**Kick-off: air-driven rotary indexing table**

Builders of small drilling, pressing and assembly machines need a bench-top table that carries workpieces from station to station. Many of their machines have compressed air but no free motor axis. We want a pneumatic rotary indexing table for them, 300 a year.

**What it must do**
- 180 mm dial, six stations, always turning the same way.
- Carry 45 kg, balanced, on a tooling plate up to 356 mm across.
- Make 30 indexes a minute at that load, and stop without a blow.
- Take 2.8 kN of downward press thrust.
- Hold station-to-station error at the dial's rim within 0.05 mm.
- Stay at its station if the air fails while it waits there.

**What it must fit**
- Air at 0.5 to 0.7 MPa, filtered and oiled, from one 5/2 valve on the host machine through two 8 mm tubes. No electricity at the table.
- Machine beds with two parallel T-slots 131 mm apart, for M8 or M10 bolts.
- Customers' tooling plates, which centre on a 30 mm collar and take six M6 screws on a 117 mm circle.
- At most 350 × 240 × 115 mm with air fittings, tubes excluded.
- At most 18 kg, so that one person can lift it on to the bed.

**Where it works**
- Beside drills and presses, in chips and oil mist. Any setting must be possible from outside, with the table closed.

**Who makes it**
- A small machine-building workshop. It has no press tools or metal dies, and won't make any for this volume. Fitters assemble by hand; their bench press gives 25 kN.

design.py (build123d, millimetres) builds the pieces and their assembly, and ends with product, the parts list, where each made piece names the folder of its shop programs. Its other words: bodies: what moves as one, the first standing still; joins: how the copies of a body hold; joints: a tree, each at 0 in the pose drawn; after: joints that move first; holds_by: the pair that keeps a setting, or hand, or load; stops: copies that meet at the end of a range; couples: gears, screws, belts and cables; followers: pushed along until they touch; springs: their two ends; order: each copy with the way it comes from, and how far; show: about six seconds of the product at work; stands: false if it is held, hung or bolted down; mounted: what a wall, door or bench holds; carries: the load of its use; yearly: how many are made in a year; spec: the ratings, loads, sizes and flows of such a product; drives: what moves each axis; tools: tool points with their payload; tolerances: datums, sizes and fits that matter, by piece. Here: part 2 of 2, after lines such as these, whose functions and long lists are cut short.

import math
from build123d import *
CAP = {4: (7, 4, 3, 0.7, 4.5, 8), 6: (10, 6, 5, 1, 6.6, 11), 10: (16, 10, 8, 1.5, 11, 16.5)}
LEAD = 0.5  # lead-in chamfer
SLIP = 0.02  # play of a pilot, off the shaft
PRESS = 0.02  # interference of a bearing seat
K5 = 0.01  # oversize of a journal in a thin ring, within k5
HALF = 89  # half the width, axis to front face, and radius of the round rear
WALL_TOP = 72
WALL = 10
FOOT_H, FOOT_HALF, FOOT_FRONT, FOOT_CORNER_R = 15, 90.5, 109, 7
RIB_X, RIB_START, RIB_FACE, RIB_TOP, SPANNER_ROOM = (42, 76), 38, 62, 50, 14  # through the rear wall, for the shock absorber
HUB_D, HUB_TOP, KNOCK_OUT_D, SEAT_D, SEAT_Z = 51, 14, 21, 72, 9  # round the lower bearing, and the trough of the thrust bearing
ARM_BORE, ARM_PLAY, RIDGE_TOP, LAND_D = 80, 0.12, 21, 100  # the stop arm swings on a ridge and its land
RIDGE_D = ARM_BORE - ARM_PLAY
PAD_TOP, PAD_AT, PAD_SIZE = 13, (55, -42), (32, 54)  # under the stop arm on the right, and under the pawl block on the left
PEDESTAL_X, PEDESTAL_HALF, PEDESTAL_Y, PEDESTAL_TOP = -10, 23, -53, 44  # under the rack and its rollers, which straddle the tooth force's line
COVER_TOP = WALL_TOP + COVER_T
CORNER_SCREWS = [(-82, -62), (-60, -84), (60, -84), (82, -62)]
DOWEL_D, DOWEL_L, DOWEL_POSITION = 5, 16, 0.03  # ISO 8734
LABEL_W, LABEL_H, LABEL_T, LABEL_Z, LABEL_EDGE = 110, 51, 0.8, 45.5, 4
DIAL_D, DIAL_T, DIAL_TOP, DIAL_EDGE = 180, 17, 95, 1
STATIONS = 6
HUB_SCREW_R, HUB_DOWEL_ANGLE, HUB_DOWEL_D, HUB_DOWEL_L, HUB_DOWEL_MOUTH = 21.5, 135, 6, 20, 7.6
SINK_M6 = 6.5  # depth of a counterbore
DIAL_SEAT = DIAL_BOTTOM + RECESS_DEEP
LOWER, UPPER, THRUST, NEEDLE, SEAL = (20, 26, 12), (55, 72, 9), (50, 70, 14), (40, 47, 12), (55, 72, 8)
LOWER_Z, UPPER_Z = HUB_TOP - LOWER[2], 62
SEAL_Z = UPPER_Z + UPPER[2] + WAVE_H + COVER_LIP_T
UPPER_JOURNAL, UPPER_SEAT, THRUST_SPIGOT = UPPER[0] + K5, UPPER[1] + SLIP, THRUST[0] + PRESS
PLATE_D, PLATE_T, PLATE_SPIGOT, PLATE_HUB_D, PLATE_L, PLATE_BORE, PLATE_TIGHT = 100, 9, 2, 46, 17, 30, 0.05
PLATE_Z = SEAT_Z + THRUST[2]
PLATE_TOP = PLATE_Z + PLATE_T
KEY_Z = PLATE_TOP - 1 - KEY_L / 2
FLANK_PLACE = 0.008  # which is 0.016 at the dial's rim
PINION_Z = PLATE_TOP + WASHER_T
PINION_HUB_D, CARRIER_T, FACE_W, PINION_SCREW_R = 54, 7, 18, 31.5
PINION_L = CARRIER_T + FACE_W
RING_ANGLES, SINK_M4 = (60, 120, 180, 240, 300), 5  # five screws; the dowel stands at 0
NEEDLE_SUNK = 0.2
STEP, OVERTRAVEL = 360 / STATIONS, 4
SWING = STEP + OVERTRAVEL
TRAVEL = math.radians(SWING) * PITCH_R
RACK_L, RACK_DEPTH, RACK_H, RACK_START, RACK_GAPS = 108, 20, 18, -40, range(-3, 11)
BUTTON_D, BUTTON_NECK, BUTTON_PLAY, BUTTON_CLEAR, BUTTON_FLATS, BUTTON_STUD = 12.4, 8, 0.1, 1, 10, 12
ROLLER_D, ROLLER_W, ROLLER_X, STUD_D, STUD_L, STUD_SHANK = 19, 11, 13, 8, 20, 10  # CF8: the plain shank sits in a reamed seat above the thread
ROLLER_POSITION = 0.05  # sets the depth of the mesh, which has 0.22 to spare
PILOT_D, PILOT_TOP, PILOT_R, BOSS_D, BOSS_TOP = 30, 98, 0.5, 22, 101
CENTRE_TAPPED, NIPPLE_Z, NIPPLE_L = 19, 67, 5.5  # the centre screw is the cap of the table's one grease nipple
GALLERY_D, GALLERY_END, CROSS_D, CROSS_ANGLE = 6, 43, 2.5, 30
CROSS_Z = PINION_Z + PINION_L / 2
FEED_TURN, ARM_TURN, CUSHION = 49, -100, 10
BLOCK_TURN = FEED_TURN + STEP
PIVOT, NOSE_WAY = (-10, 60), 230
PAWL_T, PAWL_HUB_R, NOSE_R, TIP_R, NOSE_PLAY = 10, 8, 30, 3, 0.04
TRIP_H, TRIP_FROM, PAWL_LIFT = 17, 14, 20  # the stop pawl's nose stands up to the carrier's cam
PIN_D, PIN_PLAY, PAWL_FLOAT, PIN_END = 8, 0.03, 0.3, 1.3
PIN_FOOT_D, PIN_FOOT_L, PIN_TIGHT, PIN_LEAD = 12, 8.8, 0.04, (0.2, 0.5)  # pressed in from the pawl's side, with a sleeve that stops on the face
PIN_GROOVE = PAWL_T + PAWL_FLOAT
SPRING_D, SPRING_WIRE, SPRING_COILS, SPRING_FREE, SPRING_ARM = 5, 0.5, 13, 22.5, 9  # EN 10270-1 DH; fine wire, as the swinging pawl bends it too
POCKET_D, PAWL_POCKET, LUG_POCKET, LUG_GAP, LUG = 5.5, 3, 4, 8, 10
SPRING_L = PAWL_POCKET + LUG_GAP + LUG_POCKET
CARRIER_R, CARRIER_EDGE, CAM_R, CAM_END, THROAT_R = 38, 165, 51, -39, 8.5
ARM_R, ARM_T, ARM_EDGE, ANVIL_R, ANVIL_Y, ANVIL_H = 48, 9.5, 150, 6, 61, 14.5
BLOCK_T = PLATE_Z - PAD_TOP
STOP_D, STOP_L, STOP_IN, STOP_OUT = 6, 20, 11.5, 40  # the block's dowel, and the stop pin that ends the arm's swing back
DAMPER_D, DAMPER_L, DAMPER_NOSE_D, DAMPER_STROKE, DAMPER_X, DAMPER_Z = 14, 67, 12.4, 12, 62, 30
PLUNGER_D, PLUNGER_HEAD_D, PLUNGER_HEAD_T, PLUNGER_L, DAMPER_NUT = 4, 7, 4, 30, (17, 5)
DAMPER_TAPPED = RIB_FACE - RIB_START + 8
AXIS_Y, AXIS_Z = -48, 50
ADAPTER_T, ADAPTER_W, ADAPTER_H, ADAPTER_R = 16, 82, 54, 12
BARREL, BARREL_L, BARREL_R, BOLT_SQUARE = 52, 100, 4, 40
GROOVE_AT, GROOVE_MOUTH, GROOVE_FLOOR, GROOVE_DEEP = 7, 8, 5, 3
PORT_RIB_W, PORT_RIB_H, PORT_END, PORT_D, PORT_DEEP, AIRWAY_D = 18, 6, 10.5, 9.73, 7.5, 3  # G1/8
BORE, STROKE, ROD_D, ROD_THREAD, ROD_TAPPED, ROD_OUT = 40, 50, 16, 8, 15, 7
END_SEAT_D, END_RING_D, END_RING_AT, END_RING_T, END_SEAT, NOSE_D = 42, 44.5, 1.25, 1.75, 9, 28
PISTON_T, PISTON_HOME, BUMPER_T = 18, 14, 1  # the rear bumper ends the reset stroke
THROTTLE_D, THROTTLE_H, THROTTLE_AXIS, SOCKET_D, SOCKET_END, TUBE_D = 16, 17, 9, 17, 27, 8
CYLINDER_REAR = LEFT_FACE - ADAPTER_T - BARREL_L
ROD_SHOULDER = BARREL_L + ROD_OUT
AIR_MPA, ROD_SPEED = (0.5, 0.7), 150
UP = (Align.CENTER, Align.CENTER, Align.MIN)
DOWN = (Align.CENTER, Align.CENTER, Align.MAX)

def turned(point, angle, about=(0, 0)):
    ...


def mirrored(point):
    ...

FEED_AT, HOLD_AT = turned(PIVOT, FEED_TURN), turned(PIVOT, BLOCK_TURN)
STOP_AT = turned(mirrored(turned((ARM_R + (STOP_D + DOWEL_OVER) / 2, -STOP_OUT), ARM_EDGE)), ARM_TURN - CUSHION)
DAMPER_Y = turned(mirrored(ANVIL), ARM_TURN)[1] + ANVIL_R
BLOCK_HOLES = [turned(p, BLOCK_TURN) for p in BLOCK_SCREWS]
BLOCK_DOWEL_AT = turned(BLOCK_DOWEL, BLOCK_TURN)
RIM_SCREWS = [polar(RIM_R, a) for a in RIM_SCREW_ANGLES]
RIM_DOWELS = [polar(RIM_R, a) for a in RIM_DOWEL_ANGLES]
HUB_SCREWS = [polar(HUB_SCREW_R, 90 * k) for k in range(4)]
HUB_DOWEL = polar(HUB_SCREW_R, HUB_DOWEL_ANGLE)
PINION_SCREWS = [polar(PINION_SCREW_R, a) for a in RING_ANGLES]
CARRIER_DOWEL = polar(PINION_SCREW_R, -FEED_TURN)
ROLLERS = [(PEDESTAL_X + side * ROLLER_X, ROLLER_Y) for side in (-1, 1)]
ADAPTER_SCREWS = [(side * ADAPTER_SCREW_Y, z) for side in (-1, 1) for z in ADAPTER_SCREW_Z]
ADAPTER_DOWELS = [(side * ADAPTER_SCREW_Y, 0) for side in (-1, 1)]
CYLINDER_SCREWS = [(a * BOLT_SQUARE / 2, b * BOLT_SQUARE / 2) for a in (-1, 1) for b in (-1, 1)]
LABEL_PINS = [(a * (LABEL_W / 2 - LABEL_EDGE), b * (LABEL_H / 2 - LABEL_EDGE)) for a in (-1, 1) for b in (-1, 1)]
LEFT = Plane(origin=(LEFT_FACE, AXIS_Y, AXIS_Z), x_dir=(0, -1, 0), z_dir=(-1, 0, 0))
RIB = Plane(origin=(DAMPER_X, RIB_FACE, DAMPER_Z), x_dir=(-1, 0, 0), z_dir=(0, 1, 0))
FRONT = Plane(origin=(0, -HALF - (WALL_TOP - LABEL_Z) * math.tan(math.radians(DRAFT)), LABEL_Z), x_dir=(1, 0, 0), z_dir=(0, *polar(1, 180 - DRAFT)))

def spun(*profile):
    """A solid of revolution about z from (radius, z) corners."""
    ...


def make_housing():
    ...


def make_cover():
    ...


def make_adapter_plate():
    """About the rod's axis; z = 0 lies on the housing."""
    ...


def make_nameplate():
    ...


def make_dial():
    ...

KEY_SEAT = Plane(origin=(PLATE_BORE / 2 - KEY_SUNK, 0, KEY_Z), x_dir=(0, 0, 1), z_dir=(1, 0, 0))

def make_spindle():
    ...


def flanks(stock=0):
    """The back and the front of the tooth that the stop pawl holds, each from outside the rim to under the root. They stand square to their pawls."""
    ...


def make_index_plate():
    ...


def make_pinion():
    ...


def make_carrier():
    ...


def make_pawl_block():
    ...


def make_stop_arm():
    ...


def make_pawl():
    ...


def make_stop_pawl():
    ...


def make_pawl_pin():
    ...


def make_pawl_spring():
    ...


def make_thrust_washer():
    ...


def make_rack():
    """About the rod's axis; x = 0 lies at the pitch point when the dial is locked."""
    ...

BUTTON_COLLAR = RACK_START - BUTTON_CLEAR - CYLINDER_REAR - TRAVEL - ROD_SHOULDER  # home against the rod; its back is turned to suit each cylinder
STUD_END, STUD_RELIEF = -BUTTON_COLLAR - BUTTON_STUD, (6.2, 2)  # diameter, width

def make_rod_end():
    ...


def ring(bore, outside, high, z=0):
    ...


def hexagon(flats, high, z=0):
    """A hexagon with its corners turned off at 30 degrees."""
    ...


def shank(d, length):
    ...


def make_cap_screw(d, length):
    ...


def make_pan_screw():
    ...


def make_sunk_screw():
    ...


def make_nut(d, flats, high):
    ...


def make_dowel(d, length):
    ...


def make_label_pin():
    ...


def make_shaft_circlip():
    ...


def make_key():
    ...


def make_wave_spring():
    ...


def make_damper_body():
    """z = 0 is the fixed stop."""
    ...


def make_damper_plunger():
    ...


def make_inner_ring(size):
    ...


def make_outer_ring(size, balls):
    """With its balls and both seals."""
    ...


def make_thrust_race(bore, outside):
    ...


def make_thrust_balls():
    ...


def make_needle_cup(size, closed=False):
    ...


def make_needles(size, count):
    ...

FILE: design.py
def make_lip_seal():
    """The closed side is up; the lip faces the grease."""
    r, room, wide = SEAL[0] / 2, (SEAL[1] - SEAL[0]) / 2, SEAL[2]
    case = [(0.93, 0), (1, 0.1), (1, 0.9), (0.93, 1), (0.76, 1), (0.72, 0.95), (0.72, 0.28)]
    lip = [(0.3, 0.28), (0.25, 0.42), (0.3, 0.56), (0.4, 0.62), (0.4, 0.72), (0.3, 0.78), (0.3, 0.95), (0.23, 0.95), (0, 0.72), (0.2, 0.28), (0.22, 0)]
    return spun(*[(r + a * room, wide * (1 - b)) for a, b in case], *[(r + a * wide, wide * (1 - b)) for a, b in lip])


def make_roller_stud():
    with BuildPart() as stud:
        add(spun(*shank(STUD_D, STUD_L), (STUD_D / 2, 0), (6.5, 0), (6.5, 1.5), (5, 1.5), (5, ROLLER_W - 0.5), (6.5, ROLLER_W - 0.5), (6.5, ROLLER_W + 1), (0, ROLLER_W + 1)))
        with BuildSketch(Plane.XY.offset(ROLLER_W + 1)):
            RegularPolygon(2, 6, major_radius=False)
        extrude(amount=-4, mode=Mode.SUBTRACT)
    return stud.part


def make_roller():
    r, top = ROLLER_D / 2, ROLLER_W + 0.5
    return spun((6.6, 0.5), (r - 0.3, 0.5), (r, 0.8), (r, top - 0.3), (r - 0.3, top), (6.6, top), (6.6, top - 1.05), (5.02, top - 1.05), (5.02, 1.55), (6.6, 1.55))


def make_grease_nipple():
    return spun((1, -NIPPLE_L), (GALLERY_D / 2 - LEAD, -NIPPLE_L), (GALLERY_D / 2 + PRESS, 1 - NIPPLE_L), (GALLERY_D / 2 + PRESS, 0), (4, 0), (4, 1.5), (3, 1.5), (1, 0))


def make_barrel():
    """The rear face lies on z = 0, and the ports face +x."""
    half = BARREL / 2
    with BuildPart() as barrel:
        with BuildSketch() as section:
            RectangleRounded(BARREL, BARREL, BARREL_R)
            with Locations((half, 0)):
                RectangleRounded(2 * PORT_RIB_H, PORT_RIB_W, 1.5)
            with PolarLocations(half - GROOVE_DEEP / 2, 3, 90, 270):
                with Locations((0, -GROOVE_AT), (0, GROOVE_AT)):
                    Polygon((-GROOVE_DEEP / 2, -GROOVE_FLOOR / 2), (GROOVE_DEEP / 2, -GROOVE_MOUTH / 2), (GROOVE_DEEP / 2, GROOVE_MOUTH / 2), (-GROOVE_DEEP / 2, GROOVE_FLOOR / 2), align=None, mode=Mode.SUBTRACT)
            Circle(BORE / 2, mode=Mode.SUBTRACT)
            with Locations(*CYLINDER_SCREWS):
                Circle(2.55, mode=Mode.SUBTRACT)
        extrude(amount=BARREL_L)
        with Locations(Location((0, 0, 0), (180, 0, 0)), (0, 0, BARREL_L)):
            Hole(END_SEAT_D / 2, END_SEAT)
            with Locations((0, 0, -END_RING_AT)):
                Cylinder(END_RING_D / 2, END_RING_T, align=DOWN, mode=Mode.SUBTRACT)
            with Locations(*CYLINDER_SCREWS):
                Hole(3, 13)
        with Locations(*[Location((half + PORT_RIB_H, 0, z), (0, 90, 0)) for z in (PORT_END, BARREL_L - PORT_END)]):
            Cylinder(PORT_D / 2, PORT_DEEP, align=DOWN, mode=Mode.SUBTRACT)
            Cylinder(AIRWAY_D / 2, half, align=DOWN, mode=Mode.SUBTRACT)
    return barrel.part


END_FACE = END_RING_AT + END_RING_T
END_ORING_Z, END_ORING_CORD = 6, 1.5
END_GROOVE_D = END_SEAT_D - 1.6 * END_ORING_CORD
ROD_COVER_L = BARREL_L - PISTON_HOME - PISTON_T - STROKE


def end_cover_rim():
    r, groove = END_SEAT_D / 2 - 0.02, END_GROOVE_D / 2
    return (r, END_FACE), (r, END_ORING_Z - 1), (groove, END_ORING_Z - 1), (groove, END_ORING_Z + 1), (r, END_ORING_Z + 1), (r, END_SEAT), (16, END_SEAT)


def make_rear_cover():
    return spun((0, END_FACE), *end_cover_rim(), (16, PISTON_HOME - BUMPER_T), (0, PISTON_HOME - BUMPER_T))


def make_rod_cover():
    """From the barrel's front face inward, with the pilot, the seal's groove and the bush's seat."""
    r, nose, end = ROD_D / 2, (NOSE_D - SLIP) / 2, ROD_COVER_L - BUMPER_T
    return spun((r + 0.2, -2), (nose - LEAD, -2), (nose, -1.5), (nose, END_FACE), *end_cover_rim(), (16, end), (r + 1, end), (r + 1, 7), (r + 0.2, 7), (r + 0.2, 5), (r + 3, 5), (r + 3, 0.5), (r + 0.2, 0.5))


def make_end_ring():
    with BuildPart() as clip:
        with BuildSketch(Plane.XY.offset(END_RING_AT)):
            Circle(END_RING_D / 2)
            with Locations((0, -0.8)):
                Circle(END_RING_D / 2 - 3.3, mode=Mode.SUBTRACT)
            with Locations((-5.5, -17.5), (5.5, -17.5)):
                Circle(2.8)
                Circle(1.25, mode=Mode.SUBTRACT)
            Rectangle(5.8, END_RING_D, align=(Align.CENTER, Align.MAX), mode=Mode.SUBTRACT)
        extrude(amount=END_RING_T)
    return clip.part


def make_end_oring():
    with BuildPart() as oring:
        with Locations((0, 0, END_ORING_Z)):
            Torus((END_GROOVE_D + END_ORING_CORD) / 2, END_ORING_CORD / 2)
    return oring.part


def make_rod_seal():
    r = ROD_D / 2
    return spun((r + 0.2, 0.5), (r + 2.8, 0.5), (r + 3.2, 4), (r + 3.2, 4.6), (r + 2.2, 4.6), (r + 1.5, 2.5), (r + 0.8, 4.6), (r - 0.3, 4.6), (r - 0.3, 4))


def make_piston_rod():
    r = ROD_D / 2
    with BuildPart() as rod:
        add(spun((0, PISTON_HOME + 2), (6, PISTON_HOME + 2), (6, PISTON_HOME + PISTON_T), (r, PISTON_HOME + PISTON_T), (r, ROD_SHOULDER - LEAD), (r - LEAD, ROD_SHOULDER), (0, ROD_SHOULDER)))
        with Locations((0, 0, ROD_SHOULDER)):
            Hole(ROD_THREAD / 2, ROD_TAPPED)
        with Locations((-r, 0, ROD_SHOULDER), (r, 0, ROD_SHOULDER)):
            Box(2, ROD_D, 5, align=DOWN, mode=Mode.SUBTRACT)  # spanner flats
    return rod.part


PISTON_SEAL, PISTON_MAGNET, PISTON_BAND = (33, 2, 4), (30, 8, 4), (37, 13.5, 3)  # groove diameter, place, width


def make_piston():
    with BuildPart() as piston:
        add(ring(12, BORE - 0.4, PISTON_T))
        for floor, z, wide in (PISTON_SEAL, PISTON_MAGNET, PISTON_BAND):
            add(ring(floor, BORE, wide, z), mode=Mode.SUBTRACT)
    return piston.part


def make_piston_seal():
    floor, z, wide = PISTON_SEAL
    with BuildPart() as seal:
        add(ring(floor, BORE + 1, wide - 0.6, z + 0.3))  # free size; the barrel squeezes it
        chamfer(seal.edges().filter_by(GeomType.CIRCLE), 1)
    return seal.part


def make_throttle_stem():
    """z = 0 lies on the port face."""
    with BuildPart() as stem:
        add(spun(*shank(PORT_D, PORT_DEEP - 1), (PORT_D / 2, 0), (7, 0), (7, 1.5), (5, 1.5), (5, THROTTLE_H), (4, THROTTLE_H), (4, THROTTLE_H + 8), (0, THROTTLE_H + 8)))
        add(hexagon(13, 5.5, THROTTLE_H))
        Hole(AIRWAY_D / 2)
        with Locations((0, 0, 5)):
            Cylinder(2.5, 2 * THROTTLE_H, align=UP, mode=Mode.SUBTRACT)
        with Locations((0, 0, THROTTLE_AXIS)):
            Cylinder(2, THROTTLE_D, rotation=(0, 90, 0), mode=Mode.SUBTRACT)
    return stem.part


def socket_axis():
    return Location((0, 0, THROTTLE_AXIS), (0, -90, 0))


def make_throttle_body():
    with BuildPart() as body:
        add(ring(10, THROTTLE_D, THROTTLE_H - 1.5, 1.5))
        fillet(body.edges().filter_by(GeomType.CIRCLE).group_by(SortBy.RADIUS)[-1], 1)
        with Locations(socket_axis()):
            add(spun((0, 0), (6.5, 0), (6.5, 10), (SOCKET_D / 2, 12.5), (SOCKET_D / 2, SOCKET_END - 1), (SOCKET_D / 2 - 1, SOCKET_END), (0, SOCKET_END)))
            add(spun((0, 0), (2, 0), (2, 12), (TUBE_D / 2, 12), (TUBE_D / 2, SOCKET_END - 6), (6.2, SOCKET_END - 6), (6.2, SOCKET_END - 3), (5.5, SOCKET_END - 3), (5.5, SOCKET_END), (0, SOCKET_END)), mode=Mode.SUBTRACT)
        Hole(5)
    return body.part


def make_release_ring():
    r = TUBE_D / 2 + 0.1
    return spun((r, SOCKET_END - 4.5), (5.5, SOCKET_END - 4.5), (6.1, SOCKET_END - 3), (5.5, SOCKET_END - 3), (5.5, SOCKET_END + 2), (8, SOCKET_END + 2), (8, SOCKET_END + 4), (7.5, SOCKET_END + 4.5), (r, SOCKET_END + 4.5))


def knurled(bore, high, z):
    with BuildPart() as knob:
        with BuildSketch(Plane.XY.offset(z)):
            Circle(5.5)
            with PolarLocations(5.7, 18):
                Circle(0.55, mode=Mode.SUBTRACT)
            if bore:
                Circle(bore / 2, mode=Mode.SUBTRACT)
        extrude(amount=high)
    return knob.part


def make_throttle_needle():
    with BuildPart() as needle:
        add(spun((0, 5.5), (0.4, 5.5), (1.4, 12), (2.5, 13), (2.5, THROTTLE_H + 14), (0, THROTTLE_H + 14)))
        add(knurled(0, 5.5, THROTTLE_H + 14))
    return needle.part


FLIP = Rot(180, 0, 0)
CYLINDER = Plane(origin=(CYLINDER_REAR, AXIS_Y, AXIS_Z), x_dir=(0, -1, 0), z_dir=(1, 0, 0)).location
CYLINDER_FRONT = CYLINDER * Pos(0, 0, BARREL_L) * FLIP
ROD = CYLINDER * Pos(0, 0, TRAVEL)
PISTON = ROD * Pos(0, 0, PISTON_HOME)
PORT_Y = AXIS_Y - BARREL / 2 - PORT_RIB_H
PORT_XS = (CYLINDER_REAR + PORT_END, CYLINDER_REAR + BARREL_L - PORT_END)
PORTS = [Location((x, PORT_Y, AXIS_Z), (90, 0, 0)) for x in PORT_XS]
CARRIER = Pos(0, 0, PINION_Z) * Rot(0, 0, FEED_TURN)
BLOCK = Pos(0, 0, PAD_TOP) * Rot(0, 0, BLOCK_TURN)
ARM = Pos(0, 0, PAD_TOP) * Rot(0, 0, ARM_TURN)
DAMPER = RIB.location * Pos(0, 0, DAMPER_Y - RIB_FACE)
FEED_Z = PINION_Z - PAWL_FLOAT - PAWL_T
PAWLS, STOP_PAWL = [CARRIER * Pos(*PIVOT, FEED_Z - PINION_Z), BLOCK * Pos(*PIVOT, BLOCK_T)], ARM * Pos(*mirrored(PIVOT), ARM_T)
PINS = [CARRIER * Pos(*PIVOT, 0) * FLIP, BLOCK * Pos(*PIVOT, BLOCK_T), STOP_PAWL]
SPRINGS = [p * Location((side * (PAWL_HUB_R - PAWL_POCKET), SPRING_ARM, PAWL_T / 2), (0, side * 90, 0)) for p, side in zip([*PAWLS, STOP_PAWL], (1, 1, -1))]
NEEDLE_ZS = (PINION_Z + NEEDLE_SUNK, PINION_Z + PINION_L - NEEDLE_SUNK - NEEDLE[2])

if __name__ == "__main__":
    m4x20, m6x16, m6x20 = make_cap_screw(4, 20), make_cap_screw(6, 16), make_cap_screw(6, 20)
    pan_screw, sunk_screw, dowel, label_pin = make_pan_screw(), make_sunk_screw(), make_dowel(DOWEL_D, DOWEL_L), make_label_pin()
    pawl, pawl_pin, spring, circlip, washer = make_pawl(), make_pawl_pin(), make_pawl_spring(), make_shaft_circlip(), make_thrust_washer()
    cup, needles, stud, roller = make_needle_cup(NEEDLE), make_needles(NEEDLE, 41), make_roller_stud(), make_roller()
    end_ring, end_oring, bumper = make_end_ring(), make_end_oring(), ring(20, 30, BUMPER_T)
    stem, body, release, needle, needle_nut = make_throttle_stem(), make_throttle_body(), make_release_ring(), make_throttle_needle(), knurled(5, 4, THROTTLE_H + 8)
    left, front = LEFT.location, FRONT.location
    assembly = Compound(children=[
        Location() * make_housing(),  # Housing-1
        Location() * make_cover(),  # Cover-1
        *[Pos(*p, COVER_TOP) * pan_screw for p in CORNER_SCREWS],  # Corner screw
        *[Pos(*p, COVER_TOP - 0.12) * sunk_screw for p in RIM_SCREWS],  # Rim screw
        *[Pos(*p, COVER_TOP - DOWEL_L - 0.2) * dowel for p in RIM_DOWELS],  # Cover dowel
        Pos(0, 0, SEAL_Z) * make_lip_seal(),  # Spindle seal-1
        Pos(0, 0, UPPER_Z + UPPER[2]) * make_wave_spring(),  # Wave spring-1
        front * make_nameplate(),  # Nameplate-1
        *[front * Pos(*p, LABEL_T) * label_pin for p in LABEL_PINS],  # Nameplate pin
        Pos(*STOP_AT, PAD_TOP - STOP_IN) * make_dowel(STOP_D, STOP_L),  # Stop pin-1
        ARM * make_stop_arm(),  # Stop arm-1
        STOP_PAWL * make_stop_pawl(),  # Stop pawl-1
        DAMPER * make_damper_body(),  # Shock absorber body-1
        DAMPER * make_damper_plunger(),  # Shock absorber plunger-1
        RIB.location * make_nut(DAMPER_D, *DAMPER_NUT),  # Shock absorber nut-1
        Pos(0, 0, NIPPLE_Z) * make_grease_nipple(),  # Grease nipple-1
        Location() * make_spindle(),  # Spindle-1
        Location() * make_dial(),  # Dial-1
        *[Pos(*p, DIAL_TOP - SINK_M6) * m6x16 for p in HUB_SCREWS],  # Hub screw
        Pos(*HUB_DOWEL, DIAL_SEAT - HUB_DOWEL_L / 2) * make_dowel(HUB_DOWEL_D, HUB_DOWEL_L),  # Hub dowel-1
        Pos(0, 0, BOSS_TOP - CAP[10][1]) * make_cap_screw(10, 16),  # Centre screw-1
        Location() * make_index_plate(),  # Index plate-1
        KEY_SEAT.location * make_key(),  # Index plate key-1
        Pos(0, 0, LOWER_Z) * make_needle_cup(LOWER, closed=True),  # Lower bearing cup-1
        Pos(0, 0, LOWER_Z) * make_needles(LOWER, 21),  # Lower bearing needles-1
        Pos(0, 0, UPPER_Z) * make_inner_ring(UPPER),  # Upper bearing inner ring-1
        Pos(0, 0, UPPER_Z) * make_outer_ring(UPPER, 24),  # Upper bearing outer ring-1
        Pos(0, 0, SEAT_Z) * make_thrust_race(THRUST[0] + 2, THRUST[1]),  # Thrust bearing housing washer-1
        Pos(0, 0, SEAT_Z + THRUST[2] / 2) * make_thrust_balls(),  # Thrust bearing balls-1
        Pos(0, 0, PLATE_Z) * FLIP * make_thrust_race(THRUST[0], THRUST[1] - 0.2),  # Thrust bearing shaft washer-1
        Pos(0, 0, PINION_Z) * make_pinion(),  # Pinion-1
        *[Pos(0, 0, z) * cup for z in NEEDLE_ZS],  # Needle bearing cup
        *[Pos(0, 0, z) * needles for z in NEEDLE_ZS],  # Needle bearing needles
        *[Pos(0, 0, z) * washer for z in (PLATE_TOP, PINION_Z + PINION_L)],  # Thrust washer
        CARRIER * make_carrier(),  # Carrier-1
        *[Pos(*p, PINION_Z + PINION_L - SINK_M4) * m4x20 for p in PINION_SCREWS],  # Carrier screw
        Pos(PINION_SCREW_R, 0, PINION_Z + 0.2) * dowel,  # Carrier dowel-1
        *[p * pawl for p in PAWLS],  # Pawl
        *[p * pawl_pin for p in PINS],  # Pawl pin
        *[p * Pos(0, 0, PIN_GROOVE) * circlip for p in PINS],  # Pawl circlip
        *[p * spring for p in SPRINGS],  # Pawl spring
        BLOCK * make_pawl_block(),  # Pawl block-1
        Pos(*BLOCK_DOWEL_AT, PAD_TOP - STOP_IN) * make_dowel(STOP_D, STOP_L),  # Block dowel-1
        *[Pos(*p, PLATE_Z) * m6x20 for p in BLOCK_HOLES],  # Block screw
        Pos(0, AXIS_Y, AXIS_Z) * make_rack(),  # Rack-1
        *[Pos(*p, PEDESTAL_TOP) * stud for p in ROLLERS],  # Cam follower stud
        *[Pos(*p, PEDESTAL_TOP) * roller for p in ROLLERS],  # Cam follower roller
        left * make_adapter_plate(),  # Adapter plate-1
        *[left * Pos(*p, ADAPTER_T - SINK_M6) * m6x20 for p in ADAPTER_SCREWS],  # Adapter screw
        *[left * Pos(*p, -DOWEL_L / 2) * dowel for p in ADAPTER_DOWELS],  # Adapter dowel
        *[left * Pos(*p, SINK_M6) * FLIP * m6x20 for p in CYLINDER_SCREWS],  # Cylinder screw
        CYLINDER * make_barrel(),  # Cylinder barrel-1
        CYLINDER * make_rear_cover(),  # Cylinder rear cover-1
        CYLINDER_FRONT * make_rod_cover(),  # Cylinder rod cover-1
        *[p * end_ring for p in (CYLINDER, CYLINDER_FRONT)],  # Cylinder circlip
        *[p * end_oring for p in (CYLINDER, CYLINDER_FRONT)],  # Cylinder O-ring
        *[p * bumper for p in (CYLINDER * Pos(0, 0, PISTON_HOME - BUMPER_T), CYLINDER_FRONT * Pos(0, 0, ROD_COVER_L - BUMPER_T))],  # Cylinder bumper
        CYLINDER_FRONT * make_rod_seal(),  # Rod seal-1
        CYLINDER_FRONT * ring(ROD_D + 0.06, ROD_D + 2, ROD_COVER_L - BUMPER_T - 7, 7),  # Rod bush-1
        ROD * make_piston_rod(),  # Piston rod-1
        PISTON * make_piston(),  # Piston-1
        PISTON * make_piston_seal(),  # Piston seal-1
        PISTON * ring(PISTON_MAGNET[0], BORE - 1, PISTON_MAGNET[2], PISTON_MAGNET[1]),  # Piston magnet-1
        PISTON * ring(PISTON_BAND[0], BORE - 0.06, PISTON_BAND[2], PISTON_BAND[1]),  # Piston wear band-1
        CYLINDER * Pos(0, 0, RACK_START - BUTTON_CLEAR - CYLINDER_REAR) * make_rod_end(),  # Rod end-1
        *[p * stem for p in PORTS],  # Throttle stem
        *[p * body for p in PORTS],  # Throttle body
        *[p * socket_axis() * release for p in PORTS],  # Throttle release ring
        *[p * needle for p in PORTS],  # Throttle needle
        *[p * needle_nut for p in PORTS],  # Throttle lock nut
    ])


def copies(name, count):
    return [f"{name}-{k + 1}" for k in range(count)]


def thread(male, d, pitch, start, end):
    return {"male": male, "d": d, "pitch": pitch, "from": list(start), "to": list(end)}


def bought(name, material, finish, grams, **more):
    return {"bought": name, "material": material, "finish": finish, "grams": grams, **more}


def made(folder, material, finish, **more):
    return {"folder": folder, "material": material, "finish": finish, **more}


def put(names, way, travel):
    return {"put": names if isinstance(names, list) else [names], "from": list(way), "travel": travel}


def point(place, z=0):
    return tuple((place * Pos(0, 0, z)).position)


ABOVE, BELOW, FROM_LEFT, FROM_RIGHT, FROM_FRONT, FROM_BEHIND = (0, 0, 1), (0, 0, -1), (-1, 0, 0), (1, 0, 0), (0, -1, 0), (0, 1, 0)
AIR_CYLINDER = "compact air cylinder 40 x 50, double acting, magnet piston, rubber bumpers, rod tapped M8, 10 bar"
ABSORBER = "hydraulic shock absorber M14 x 1, stroke 12, 20 J, 35 kJ an hour, for 180 to 410 kg from 0.06 m/s, hardened fixed stop, spring return 7 to 16 N"
THROTTLE = "one-way flow control valve G1/8, meter-out, 8 mm push-in elbow, 10 bar"
FOLLOWER = "cam follower CF8, needle bearing, 19 x 11, stud M8"
BEARING_STEEL = "bearing steel 100Cr6"
PUSH, PEAK_PUSH = (round(mpa * math.pi * BORE**2 / 4) for mpa in AIR_MPA)
FLANK_POINTS = [tuple((a + b) / 2 for a, b in zip(*ends)) for ends in flanks()]
PORT_FACE = BARREL / 2 + PORT_RIB_H
CYLINDER_FIXED = ["Cylinder barrel-1", "Cylinder rear cover-1", "Cylinder rod cover-1", *copies("Cylinder circlip", 2), *copies("Cylinder O-ring", 2), *copies("Cylinder bumper", 2), "Rod seal-1", "Rod bush-1"]
CYLINDER_MOVING = ["Piston rod-1", "Piston-1", "Piston seal-1", "Piston magnet-1", "Piston wear band-1"]
THROTTLE_PARTS = ("Throttle stem", "Throttle body", "Throttle release ring", "Throttle needle", "Throttle lock nut")

product = {
    "name": "Pneumatic rotary indexing table",
    "yearly": 300,
    "pieces": {
        "Housing": made("housing", "cast iron", "black paint", threads=[thread(False, DAMPER_D, 1, point(RIB.location), point(RIB.location, -DAMPER_TAPPED))]),
        "Cover": made("cover", "cast iron", "black paint"),
        "Adapter plate": made("adapter_plate", "mild steel S235", "black paint"),
        "Nameplate": made("nameplate", "stainless steel 304", "stainless steel"),
        "Dial": made("dial", "steel C45", "nickel"),
        "Spindle": made("spindle", "case-hardening steel 16MnCr5", "ground steel"),
        "Index plate": made("index_plate", "case-hardening steel 16MnCr5", "ground steel"),
        "Pinion": made("pinion", "case-hardening steel 16MnCr5", "steel"),
        "Rack": made("rack", "steel C45", "steel"),
        "Rod end": made("rod_end", "steel C45", "blackened steel", threads=[thread(True, ROD_THREAD, 1.25, (0, 0, STUD_END), (0, 0, -BUTTON_COLLAR - STUD_RELIEF[1]))]),
        "Stop arm": made("stop_arm", "steel C45", "blackened steel"),
        "Stop pawl": made("stop_pawl", "tool steel O1", "ground steel"),
        "Carrier": made("carrier", "steel C45", "blackened steel"),
        "Pawl block": made("pawl_block", "steel C45", "blackened steel"),
        "Pawl": made("pawl", "tool steel O1", "ground steel"),
        "Pawl pin": made("pawl_pin", "tool steel O1", "ground steel"),
        "Pawl spring": made("pawl_spring", "spring steel", "steel"),
        "Thrust washer": made("thrust_washer", "phosphor bronze", "bronze"),
        # The socket screws are of class 12.9. Those of carrier and pawl block, the follower studs and the rod end go in with thread lock.
        "Corner screw": {"bought": "ISO7045 M4x12", "finish": "blackened steel"},
        "Rim screw": {"bought": "ISO10642 M4x12", "finish": "blackened steel"},
        "Hub screw": {"bought": "ISO4762 M6x16", "finish": "blackened steel"},
        "Centre screw": {"bought": "ISO4762 M10x16", "finish": "dark grey steel"},
        "Carrier screw": {"bought": "ISO4762 M4x20", "finish": "blackened steel"},
        **{name: {"bought": "ISO4762 M6x20", "finish": "blackened steel"} for name in ("Block screw", "Adapter screw", "Cylinder screw")},
        "Shock absorber body": bought(ABSORBER, "hardened steel", "blackened steel", 58, threads=[thread(True, DAMPER_D, 1, (0, 0, 4), (0, 0, DAMPER_L))]),
        "Shock absorber plunger": bought(ABSORBER, "hardened steel", "chrome", 4),
        "Shock absorber nut": bought("hex lock nut M14x1, 17 across flats, 5 high", "steel", "zinc steel", 4, threads=[thread(False, DAMPER_D, 1, (0, 0, 0), (0, 0, DAMPER_NUT[1]))]),
        "Index plate key": bought("parallel key DIN6885 A 8 x 7 x 14, steel C45", "steel C45", "bright steel", 5.4),
        **{name: bought("hardened dowel pin 5 m6 x 16, steel, ISO 8734", "hardened steel, 60 HRC", "ground steel", 2.4) for name in ("Cover dowel", "Adapter dowel", "Carrier dowel")},
        "Hub dowel": bought("hardened dowel pin 6 m6 x 20, steel, ISO 8734", "hardened steel, 60 HRC", "dark grey steel", 4.4),
        **{name: bought("hardened dowel pin 6 m6 x 20, steel, ISO 8734", "hardened steel, 60 HRC", "ground steel", 4.4) for name in ("Block dowel", "Stop pin")},
        "Nameplate pin": bought("grooved pin 3 x 6, round head, steel, ISO 8746", "steel", "zinc steel", 0.5),
        "Pawl circlip": bought("shaft circlip DIN 471 8 x 0.8, groove 7.6 x 0.9", "spring steel", "blackened spring steel", 0.2, flexible=True),
        "Wave spring": bought("wave spring washer for bearing 6811, 71.5 x 64 x 0.5, 150 N", "spring steel", "bright steel", 3.1, flexible=True),
        "Spindle seal": bought("rotary shaft seal 55 x 72 x 8, type A, nbr", "rubber", "black rubber", 30),
        "Grease nipple": bought("funnel-type grease nipple, drive-in 6, DIN 3405", "zinc steel", "zinc steel", 1.5),
        "Lower bearing cup": bought("drawn cup needle bearing BK2012, closed end, 20 x 26 x 12", "case-hardened sheet steel", "bright steel", 10),
        "Lower bearing needles": bought("drawn cup needle bearing BK2012, closed end, 20 x 26 x 12", BEARING_STEEL, "bright steel", 5),
        "Upper bearing inner ring": bought("ball bearing 6811-2RS, 55 x 72 x 9", BEARING_STEEL, "ground steel", 29),
        "Upper bearing outer ring": bought("ball bearing 6811-2RS, 55 x 72 x 9", BEARING_STEEL, "ground steel", 54),
        "Thrust bearing housing washer": bought("thrust ball bearing 51110, 50 x 70 x 14", BEARING_STEEL, "ground steel", 59),
        "Thrust bearing balls": bought("thrust ball bearing 51110, 50 x 70 x 14", BEARING_STEEL, "bright steel", 40),
        "Thrust bearing shaft washer": bought("thrust ball bearing 51110, 50 x 70 x 14", BEARING_STEEL, "ground steel", 61),
        "Needle bearing cup": bought("drawn cup needle bearing HK4012, 40 x 47 x 12", "case-hardened sheet steel", "bright steel", 17),
        "Needle bearing needles": bought("drawn cup needle bearing HK4012, 40 x 47 x 12", BEARING_STEEL, "bright steel", 13),
        "Cam follower stud": bought(FOLLOWER, BEARING_STEEL, "blackened steel", 15, threads=[thread(True, STUD_D, 1.25, (0, 0, -STUD_L), (0, 0, -STUD_L / 2))]),
        "Cam follower roller": bought(FOLLOWER, BEARING_STEEL, "ground steel", 14),
        "Cylinder barrel": bought(AIR_CYLINDER, "aluminium", "#e9ebe4 anodised aluminium", 350, threads=[
            *[thread(False, 6, 1, (*p, BARREL_L), (*p, BARREL_L - 13)) for p in CYLINDER_SCREWS],
            *[thread(False, PORT_D, 0.907, (PORT_FACE, 0, z), (PORT_FACE - PORT_DEEP, 0, z)) for z in (PORT_END, BARREL_L - PORT_END)]]),
        "Cylinder rear cover": bought(AIR_CYLINDER, "aluminium", "aluminium", 30),
        "Cylinder rod cover": bought(AIR_CYLINDER, "aluminium", "aluminium", 34),
        "Cylinder circlip": bought(AIR_CYLINDER, "spring steel", "blackened spring steel", 5),
        "Cylinder O-ring": bought(AIR_CYLINDER, "rubber NBR", "black rubber", 0.3),
        "Cylinder bumper": bought(AIR_CYLINDER, "rubber NBR", "black rubber", 0.5),
        "Rod seal": bought(AIR_CYLINDER, "rubber NBR", "black rubber", 0.7),
        "Rod bush": bought(AIR_CYLINDER, "sintered bronze", "bronze", 4),
        "Piston rod": bought(AIR_CYLINDER, "hard-chromed steel", "chrome", 125, threads=[
            thread(False, ROD_THREAD, 1.25, (0, 0, ROD_SHOULDER), (0, 0, ROD_SHOULDER - ROD_TAPPED)), thread(True, 12, 1.25, (0, 0, PISTON_HOME + 2), (0, 0, PISTON_HOME + PISTON_T))]),
        "Piston": bought(AIR_CYLINDER, "aluminium", "aluminium", 44, threads=[thread(False, 12, 1.25, (0, 0, 0), (0, 0, PISTON_T))]),
        "Piston seal": bought(AIR_CYLINDER, "rubber NBR", "black rubber", 1.5),
        "Piston magnet": bought(AIR_CYLINDER, "bonded ferrite", "dark grey plastic", 7),
        "Piston wear band": bought(AIR_CYLINDER, "acetal (POM)", "white plastic", 0.8),
        "Throttle stem": bought(THROTTLE, "brass", "#cfc49a nickel", 17, threads=[thread(True, PORT_D, 0.907, (0, 0, 1 - PORT_DEEP), (0, 0, 0)), thread(False, 5, 0.5, (0, 0, THROTTLE_H), (0, 0, THROTTLE_H + 8))]),
        "Throttle body": bought(THROTTLE, "PBT", "#dcd8bc plastic", 6),
        "Throttle release ring": bought(THROTTLE, "acetal (POM)", "#f0eedd plastic", 1),
        "Throttle needle": bought(THROTTLE, "brass", "#cfc49a nickel", 7, threads=[thread(True, 5, 0.5, (0, 0, THROTTLE_H), (0, 0, THROTTLE_H + 14))]),
        "Throttle lock nut": bought(THROTTLE, "brass", "#cfc49a nickel", 2, threads=[thread(False, 5, 0.5, (0, 0, THROTTLE_H + 8), (0, 0, THROTTLE_H + 12))]),
    },
    "bodies": {
        "frame": ["Housing-1"],
        "rack": ["Rack-1", "Rod end-1", *CYLINDER_MOVING],
        "carrier": ["Pinion-1", "Carrier-1", *copies("Carrier screw", 5), "Carrier dowel-1", *copies("Needle bearing cup", 2), "Pawl pin-1", "Pawl circlip-1", "Pawl spring-1"],
        "dial": ["Dial-1", "Spindle-1", *copies("Hub screw", 4), "Hub dowel-1", "Centre screw-1", "Grease nipple-1", "Index plate-1", "Index plate key-1",
                 "Lower bearing needles-1", "Upper bearing inner ring-1", "Thrust bearing shaft washer-1", *copies("Needle bearing needles", 2), *copies("Thrust washer", 2)],
        "stop arm": ["Stop arm-1", "Pawl pin-3", "Pawl circlip-3", "Pawl spring-3"],
        "stop pawl": ["Stop pawl-1"],
        "plunger": ["Shock absorber plunger-1"],
        "feed pawl": ["Pawl-1"],
        "holding pawl": ["Pawl-2"],
        "left roller": ["Cam follower roller-1"],
        "right roller": ["Cam follower roller-2"],
    },
    "joins": [
        *[[name, "Housing-1", "press"] for name in (*copies("Cover dowel", 2), *copies("Adapter dowel", 2), *copies("Nameplate pin", 4), "Stop pin-1", "Block dowel-1", "Lower bearing cup-1")],
        *[[name, "Spindle-1", "press"] for name in ("Hub dowel-1", "Index plate-1", "Grease nipple-1", "Upper bearing inner ring-1")],
        *[[name, "Pinion-1", "press"] for name in copies("Needle bearing cup", 2)],
        ["Thrust bearing shaft washer-1", "Index plate-1", "press"],
        ["Carrier dowel-1", "Carrier-1", "press"],
        ["Pawl pin-1", "Carrier-1", "press"],
        ["Pawl pin-2", "Pawl block-1", "press"],
        ["Pawl pin-3", "Stop arm-1", "press"],
        ["Spindle seal-1", "Cover-1", "press"],
        ["Thrust bearing housing washer-1", "Housing-1", "rests"],  # centred by its balls, and held down by the wave spring through the spindle
        ["Cylinder bumper-1", "Cylinder rear cover-1", "glue"],
        ["Cylinder bumper-2", "Cylinder rod cover-1", "glue"],
    ],
    "joints": [
        {"name": "stroke", "type": "slide", "on": "frame", "moves": "rack", "at": [CYLINDER_REAR + BARREL_L, AXIS_Y, AXIS_Z], "axis": [1, 0, 0], "range": [-TRAVEL, 0]},
        # The dial turns one way only, with the feed pawl on the outward stroke, and only after the reset stroke has lifted the stop pawl.
        {"name": "dial", "type": "hinge", "on": "frame", "moves": "dial", "at": [0, 0, UPPER_Z], "axis": [0, 0, 1], "after": {"stroke": -TRAVEL}, "holds_by": ["Pawl-2", "Index plate-1"]},
        # The dial carries the stop arm forward, and the absorber's own spring swings it back with 0.4 to 1 N m.
        {"name": "stop arm", "type": "hinge", "on": "frame", "moves": "stop arm", "at": [0, 0, PAD_TOP + ARM_T / 2], "axis": [0, 0, 1], "range": [-CUSHION, 0], "after": {"stroke": -TRAVEL}, "holds_by": "load"},
        {"name": "stop pawl", "type": "hinge", "on": "stop arm", "moves": "stop pawl", "at": list(point(STOP_PAWL, PAWL_T / 2)), "axis": [0, 0, 1], "range": [0, PAWL_LIFT]},
        {"name": "plunger", "type": "slide", "on": "frame", "moves": "plunger", "at": list(point(DAMPER, DAMPER_STROKE)), "axis": [0, -1, 0], "range": [0, DAMPER_STROKE]},
        {"name": "carrier", "type": "hinge", "on": "frame", "moves": "carrier", "at": [0, 0, CROSS_Z], "axis": [0, 0, 1], "range": [-SWING, 0]},
        {"name": "feed pawl", "type": "hinge", "on": "carrier", "moves": "feed pawl", "at": [*FEED_AT, FEED_Z + PAWL_T / 2], "axis": [0, 0, -1], "range": [0, PAWL_LIFT]},
        {"name": "holding pawl", "type": "hinge", "on": "frame", "moves": "holding pawl", "at": [*HOLD_AT, PLATE_Z + PAWL_T / 2], "axis": [0, 0, -1], "range": [0, PAWL_LIFT]},
        *[{"name": name, "type": "hinge", "on": "frame", "moves": name, "at": [*p, AXIS_Z], "axis": [0, 0, 1]} for name, p in zip(("left roller", "right roller"), ROLLERS)],
    ],
    # The one cylinder moves the rack both ways, and on its outward stroke the dial too, through pinion, carrier and feed pawl:
    # at 0.5 MPa 25 N m at the pinion, and about 22 at the dial. It pulls back with 84 % of the rated push
    "drives": [{"joint": "stroke", "by": ["Cylinder barrel-1", "Piston rod-1"], "rated": PUSH, "peak": PEAK_PUSH, "speed": ROD_SPEED}],
    "tools": [{"on": "Dial-1", "at": [0, 0, DIAL_TOP], "payload_kg": 45}],
    "couples": [
        {"follows": "carrier", "drive": "stroke", "ratio": SWING / TRAVEL, "between": ["Pinion-1", "Rack-1"]},
        *[{"follows": name, "drive": "stroke", "between": [f"Cam follower roller-{k + 1}", "Rack-1"], "friction": True} for k, name in enumerate(("left roller", "right roller"))],
    ],

    "followers": [
        {"joint": "feed pawl", "between": ["Pawl-1", "Index plate-1"], "toward": -1},
        {"joint": "holding pawl", "between": ["Pawl-2", "Index plate-1"], "toward": -1},
        {"joint": "stop pawl", "between": ["Stop pawl-1", "Index plate-1", "Carrier-1"], "toward": -1},
        {"joint": "plunger", "between": ["Shock absorber plunger-1", "Stop arm-1"], "toward": 1},
    ],
    "stops": [
        {"joint": "stroke", "at": -TRAVEL, "between": ["Piston-1", "Cylinder bumper-1"]},
        {"joint": "stop arm", "at": 0, "between": ["Stop arm-1", "Shock absorber body-1"]},  # through stop pawl, index plate and feed pawl it ends the working stroke too
        {"joint": "stop arm", "at": -CUSHION, "between": ["Stop arm-1", "Stop pin-1"]},
    ],
    "springs": [
        {"copy": "Pawl spring-1", "from": ["feed pawl", point(SPRINGS[0])], "to": ["carrier", point(SPRINGS[0], SPRING_L)]},
        {"copy": "Pawl spring-2", "from": ["holding pawl", point(SPRINGS[1])], "to": ["frame", point(SPRINGS[1], SPRING_L)]},
        {"copy": "Pawl spring-3", "from": ["stop pawl", point(SPRINGS[2])], "to": ["stop arm", point(SPRINGS[2], SPRING_L)]},
    ],
    "order": [
        put("Housing-1", ABOVE, 100),
        put(["Stop pin-1", "Block dowel-1", *copies("Cover dowel", 2)], ABOVE, 80),
        put(copies("Adapter dowel", 2), FROM_LEFT, 20),
        put(["Lower bearing cup-1", "Lower bearing needles-1"], ABOVE, 80),
        {"group": "stop arm", "steps": [
            put("Stop arm-1", ABOVE, 30),
            put("Pawl pin-3", ABOVE, 30),
            put("Stop pawl-1", ABOVE, 20),
            put("Pawl circlip-3", ABOVE, 10),
            put("Pawl spring-3", ABOVE, 15),
        ]},
        put("@stop arm", ABOVE, 70),
        put(["Thrust bearing housing washer-1", "Thrust bearing balls-1"], ABOVE, 80),
        {"group": "pinion", "steps": [
            put("Carrier-1", BELOW, 30),
            put("Pawl pin-1", BELOW, 30),
            put("Carrier dowel-1", ABOVE, 30),
            put("Pinion-1", ABOVE, 30),
            put(copies("Carrier screw", 5), ABOVE, 30),
            put(["Needle bearing cup-1", "Needle bearing needles-1"], BELOW, 30),
            put(["Needle bearing cup-2", "Needle bearing needles-2"], ABOVE, 30),
            put("Pawl-1", BELOW, 20),
            put("Pawl circlip-1", BELOW, 10),
            put("Pawl spring-1", BELOW, 15),
        ]},
        {"group": "spindle", "steps": [
            put("Spindle-1", ABOVE, 100),
            put(["Hub dowel-1", "Grease nipple-1"], ABOVE, 45),
            put(["Upper bearing inner ring-1", "Upper bearing outer ring-1"], ABOVE, 45),
            put("Thrust washer-2", BELOW, 65),
            put("@pinion", BELOW, 65),
            put("Thrust washer-1", BELOW, 40),
            put("Index plate key-1", FROM_RIGHT, 45),
            put("Index plate-1", BELOW, 40),
            put("Thrust bearing shaft washer-1", BELOW, 30),
        ]},
        put("@spindle", ABOVE, 80),
        {"group": "holding pawl", "steps": [
            put("Pawl block-1", ABOVE, 30),
            put("Pawl pin-2", ABOVE, 30),
            put("Pawl-2", ABOVE, 20),
            put("Pawl circlip-2", ABOVE, 10),
            put("Pawl spring-2", ABOVE, 15),
        ]},
        put("@holding pawl", ABOVE, 70),
        put(copies("Block screw", 2), ABOVE, 75),
        *[put([f"Cam follower stud-{k}", f"Cam follower roller-{k}"], ABOVE, 55) for k in (1, 2)],
        {"group": "rack", "steps": [put("Rod end-1", FROM_LEFT, 30), put("Rack-1", FROM_FRONT, 25)]},
        put("@rack", ABOVE, 40),
        {"group": "cylinder", "steps": [
            put([*CYLINDER_FIXED, *CYLINDER_MOVING], FROM_LEFT, 100),
            put("Adapter plate-1", FROM_RIGHT, 85),
            put(copies("Cylinder screw", 4), FROM_RIGHT, 30),
        ]},
        put("@cylinder", FROM_LEFT, 70),  # the rod end is turned home against the rod by its flats
        put(copies("Adapter screw", 4), FROM_LEFT, 30),
        put(["Shock absorber body-1", "Shock absorber plunger-1"], FROM_BEHIND, 90),
        put("Shock absorber nut-1", FROM_BEHIND, 35),
        put("Wave spring-1", ABOVE, 35),
        {"group": "cover", "steps": [put("Cover-1", ABOVE, 30), put("Spindle seal-1", ABOVE, 15)]},
        put("@cover", ABOVE, 45),
        put([*copies("Corner screw", 4), *copies("Rim screw", 4)], ABOVE, 20),
        put("Dial-1", ABOVE, 30),
        put([*copies("Hub screw", 4), "Centre screw-1"], ABOVE, 35),
        *[put([f"{name}-{k}" for name in THROTTLE_PARTS], FROM_FRONT, 20) for k in (1, 2)],
        put("Nameplate-1", FRONT.z_dir, 25),
        put(copies("Nameplate pin", 4), FRONT.z_dir, 12),
    ],
    "show": [step for station in (1, 2, 3) for step in (
        {"move": {"stroke": -TRAVEL}, "seconds": 0.6},  # reset: the feed pawl rides back over a tooth, and the cam lifts the stop pawl
        {"move": {"stop arm": -CUSHION}, "seconds": 0.1},  # the absorber's spring swings the arm back
        {"move": {"stroke": -STEP * TRAVEL / SWING}, "seconds": 0.1, "steady": True},  # the feed pawl takes up the overtravel
        {"move": {"stroke": -CUSHION * TRAVEL / SWING, "dial": station * STEP - CUSHION}, "seconds": 0.55, "steady": True},  # and drives the dial up to the stop pawl
        {"move": {"stroke": 0, "dial": station * STEP, "stop arm": 0}, "seconds": 0.3, "steady": True},  # the absorber brings it to rest
    )],
    "carries": [{"on": ["Dial-1"], "newtons": 2800}],
    "stands": False,
    "mounted": ["Housing-1"],
    "tolerances": {
        "Housing": {"general": "ISO 2768-mK", "datums": [[0, -FOOT_FRONT + WALL, 0], [0, 0, LOWER_Z + 4]], "features": [
            *[{"at": [*p, WALL_TOP - 4], "position": DOWEL_POSITION} for p in RIM_DOWELS],
            {"at": [RIDGE_D / 2, 0, RIDGE_TOP - 4], "size": "js8"},
            *[{"at": [*p, PEDESTAL_TOP - 4], "position": ROLLER_POSITION} for p in ROLLERS],
            *[{"at": list(LEFT.from_local_coords((*p, -4))), "position": DOWEL_POSITION} for p in ADAPTER_DOWELS]]},
        "Cover": {"general": "ISO 2768-mK", "datums": [[0, WALL / 2 - HALF, WALL_TOP], [0, 0, UPPER_Z + 4]], "features": [{"at": [*p, WALL_TOP + 3], "position": DOWEL_POSITION} for p in RIM_DOWELS]},
        "Index plate": {"general": "ISO 2768-mK", "datums": [[PLATE_D / 2 - WALL, 0, PLATE_Z], [0, 0, PLATE_Z]],
                        "features": [{"at": [-PLATE_BORE / 2, 0, KEY_Z], "size": "H5"},
                                     *[{"at": [*turned(p, k * STEP), PLATE_Z + PLATE_T / 2], "place": FLANK_PLACE} for p in FLANK_POINTS for k in range(STATIONS)]]},
        "Spindle": {"general": "ISO 2768-mK", "datums": [[NEEDLE[0] / 2 - 2, 0, PLATE_TOP], [LOWER[0] / 2, 0, LOWER_Z + 6]],
                    "features": [{"at": [UPPER_JOURNAL / 2, 0, UPPER_Z + 4], "size": [0.002 - K5, 0.015 - K5]}, {"at": [LOWER[0] / 2, 0, LOWER_Z + 6], "size": "h5"},
                                 {"at": [-(PLATE_BORE + PLATE_TIGHT) / 2, 0, KEY_Z], "size": "h5"}]},
        "Pinion": {"general": "ISO 2768-mK", "datums": [[-PINION_SCREW_R, 5, CARRIER_T], [PINION_HUB_D / 2, 0, CARRIER_T / 2]], "features": [{"at": [PINION_SCREW_R, 0, CARRIER_T + 4], "position": DOWEL_POSITION}]},
        "Carrier": {"general": "ISO 2768-mK", "datums": [[0, CARRIER_R + 5, CARRIER_T], [0, 0, CARRIER_T / 2]],
                    "features": [{"at": [*CARRIER_DOWEL, CARRIER_T / 2], "position": DOWEL_POSITION}, {"at": [*PIVOT, CARRIER_T / 2], "size": "H6"}]},
        "Stop arm": {"general": "ISO 2768-mK", "datums": [[0, ANVIL_Y, 0], [0, 0, ARM_T / 2]], "features": [{"at": [*mirrored(PIVOT), ARM_T / 2], "size": "H6"}]},
        "Pawl pin": {"general": "ISO 2768-mK", "features": [{"at": [(PIN_FOOT_D + PIN_TIGHT) / 2, 0, -PIN_FOOT_L / 2], "size": "h5"}]},
        "Adapter plate": {"general": "ISO 2768-mK", "datums": [[0, BOLT_SQUARE / 2, 0], [0, 0, ADAPTER_T / 2]], "features": [{"at": [*p, 4], "position": DOWEL_POSITION} for p in ADAPTER_DOWELS]},
    },
    # Supply: filtered air at 0.5 to 0.7 MPa, from a 5/2 valve of the host machine through two 8 mm tubes. The rear port indexes, and the front port resets.
    # The table waits and works with the rod out; each index is a reset stroke and, straight after it, a working stroke.
    "spec": {
        "grams": 15000,
        "work": [{"drive": "stroke", "by": "fluid", "out": "carrier", "travel": SWING, "newtons": 20000, "rated": PUSH}],
        "loads": [{"joint": "stroke", "newtons": PEAK_PUSH}, {"in": "Cylinder barrel-1", "bar": 10}],
        "flows": [{"of": "air", "bar": 10 * AIR_MPA[1], "in": point(port * socket_axis(), SOCKET_END - 8), "out": [x, AXIS_Y - BORE / 2 + 2, AXIS_Z], "bore": 1} for port, x in zip(PORTS, PORT_XS)],
    },
}
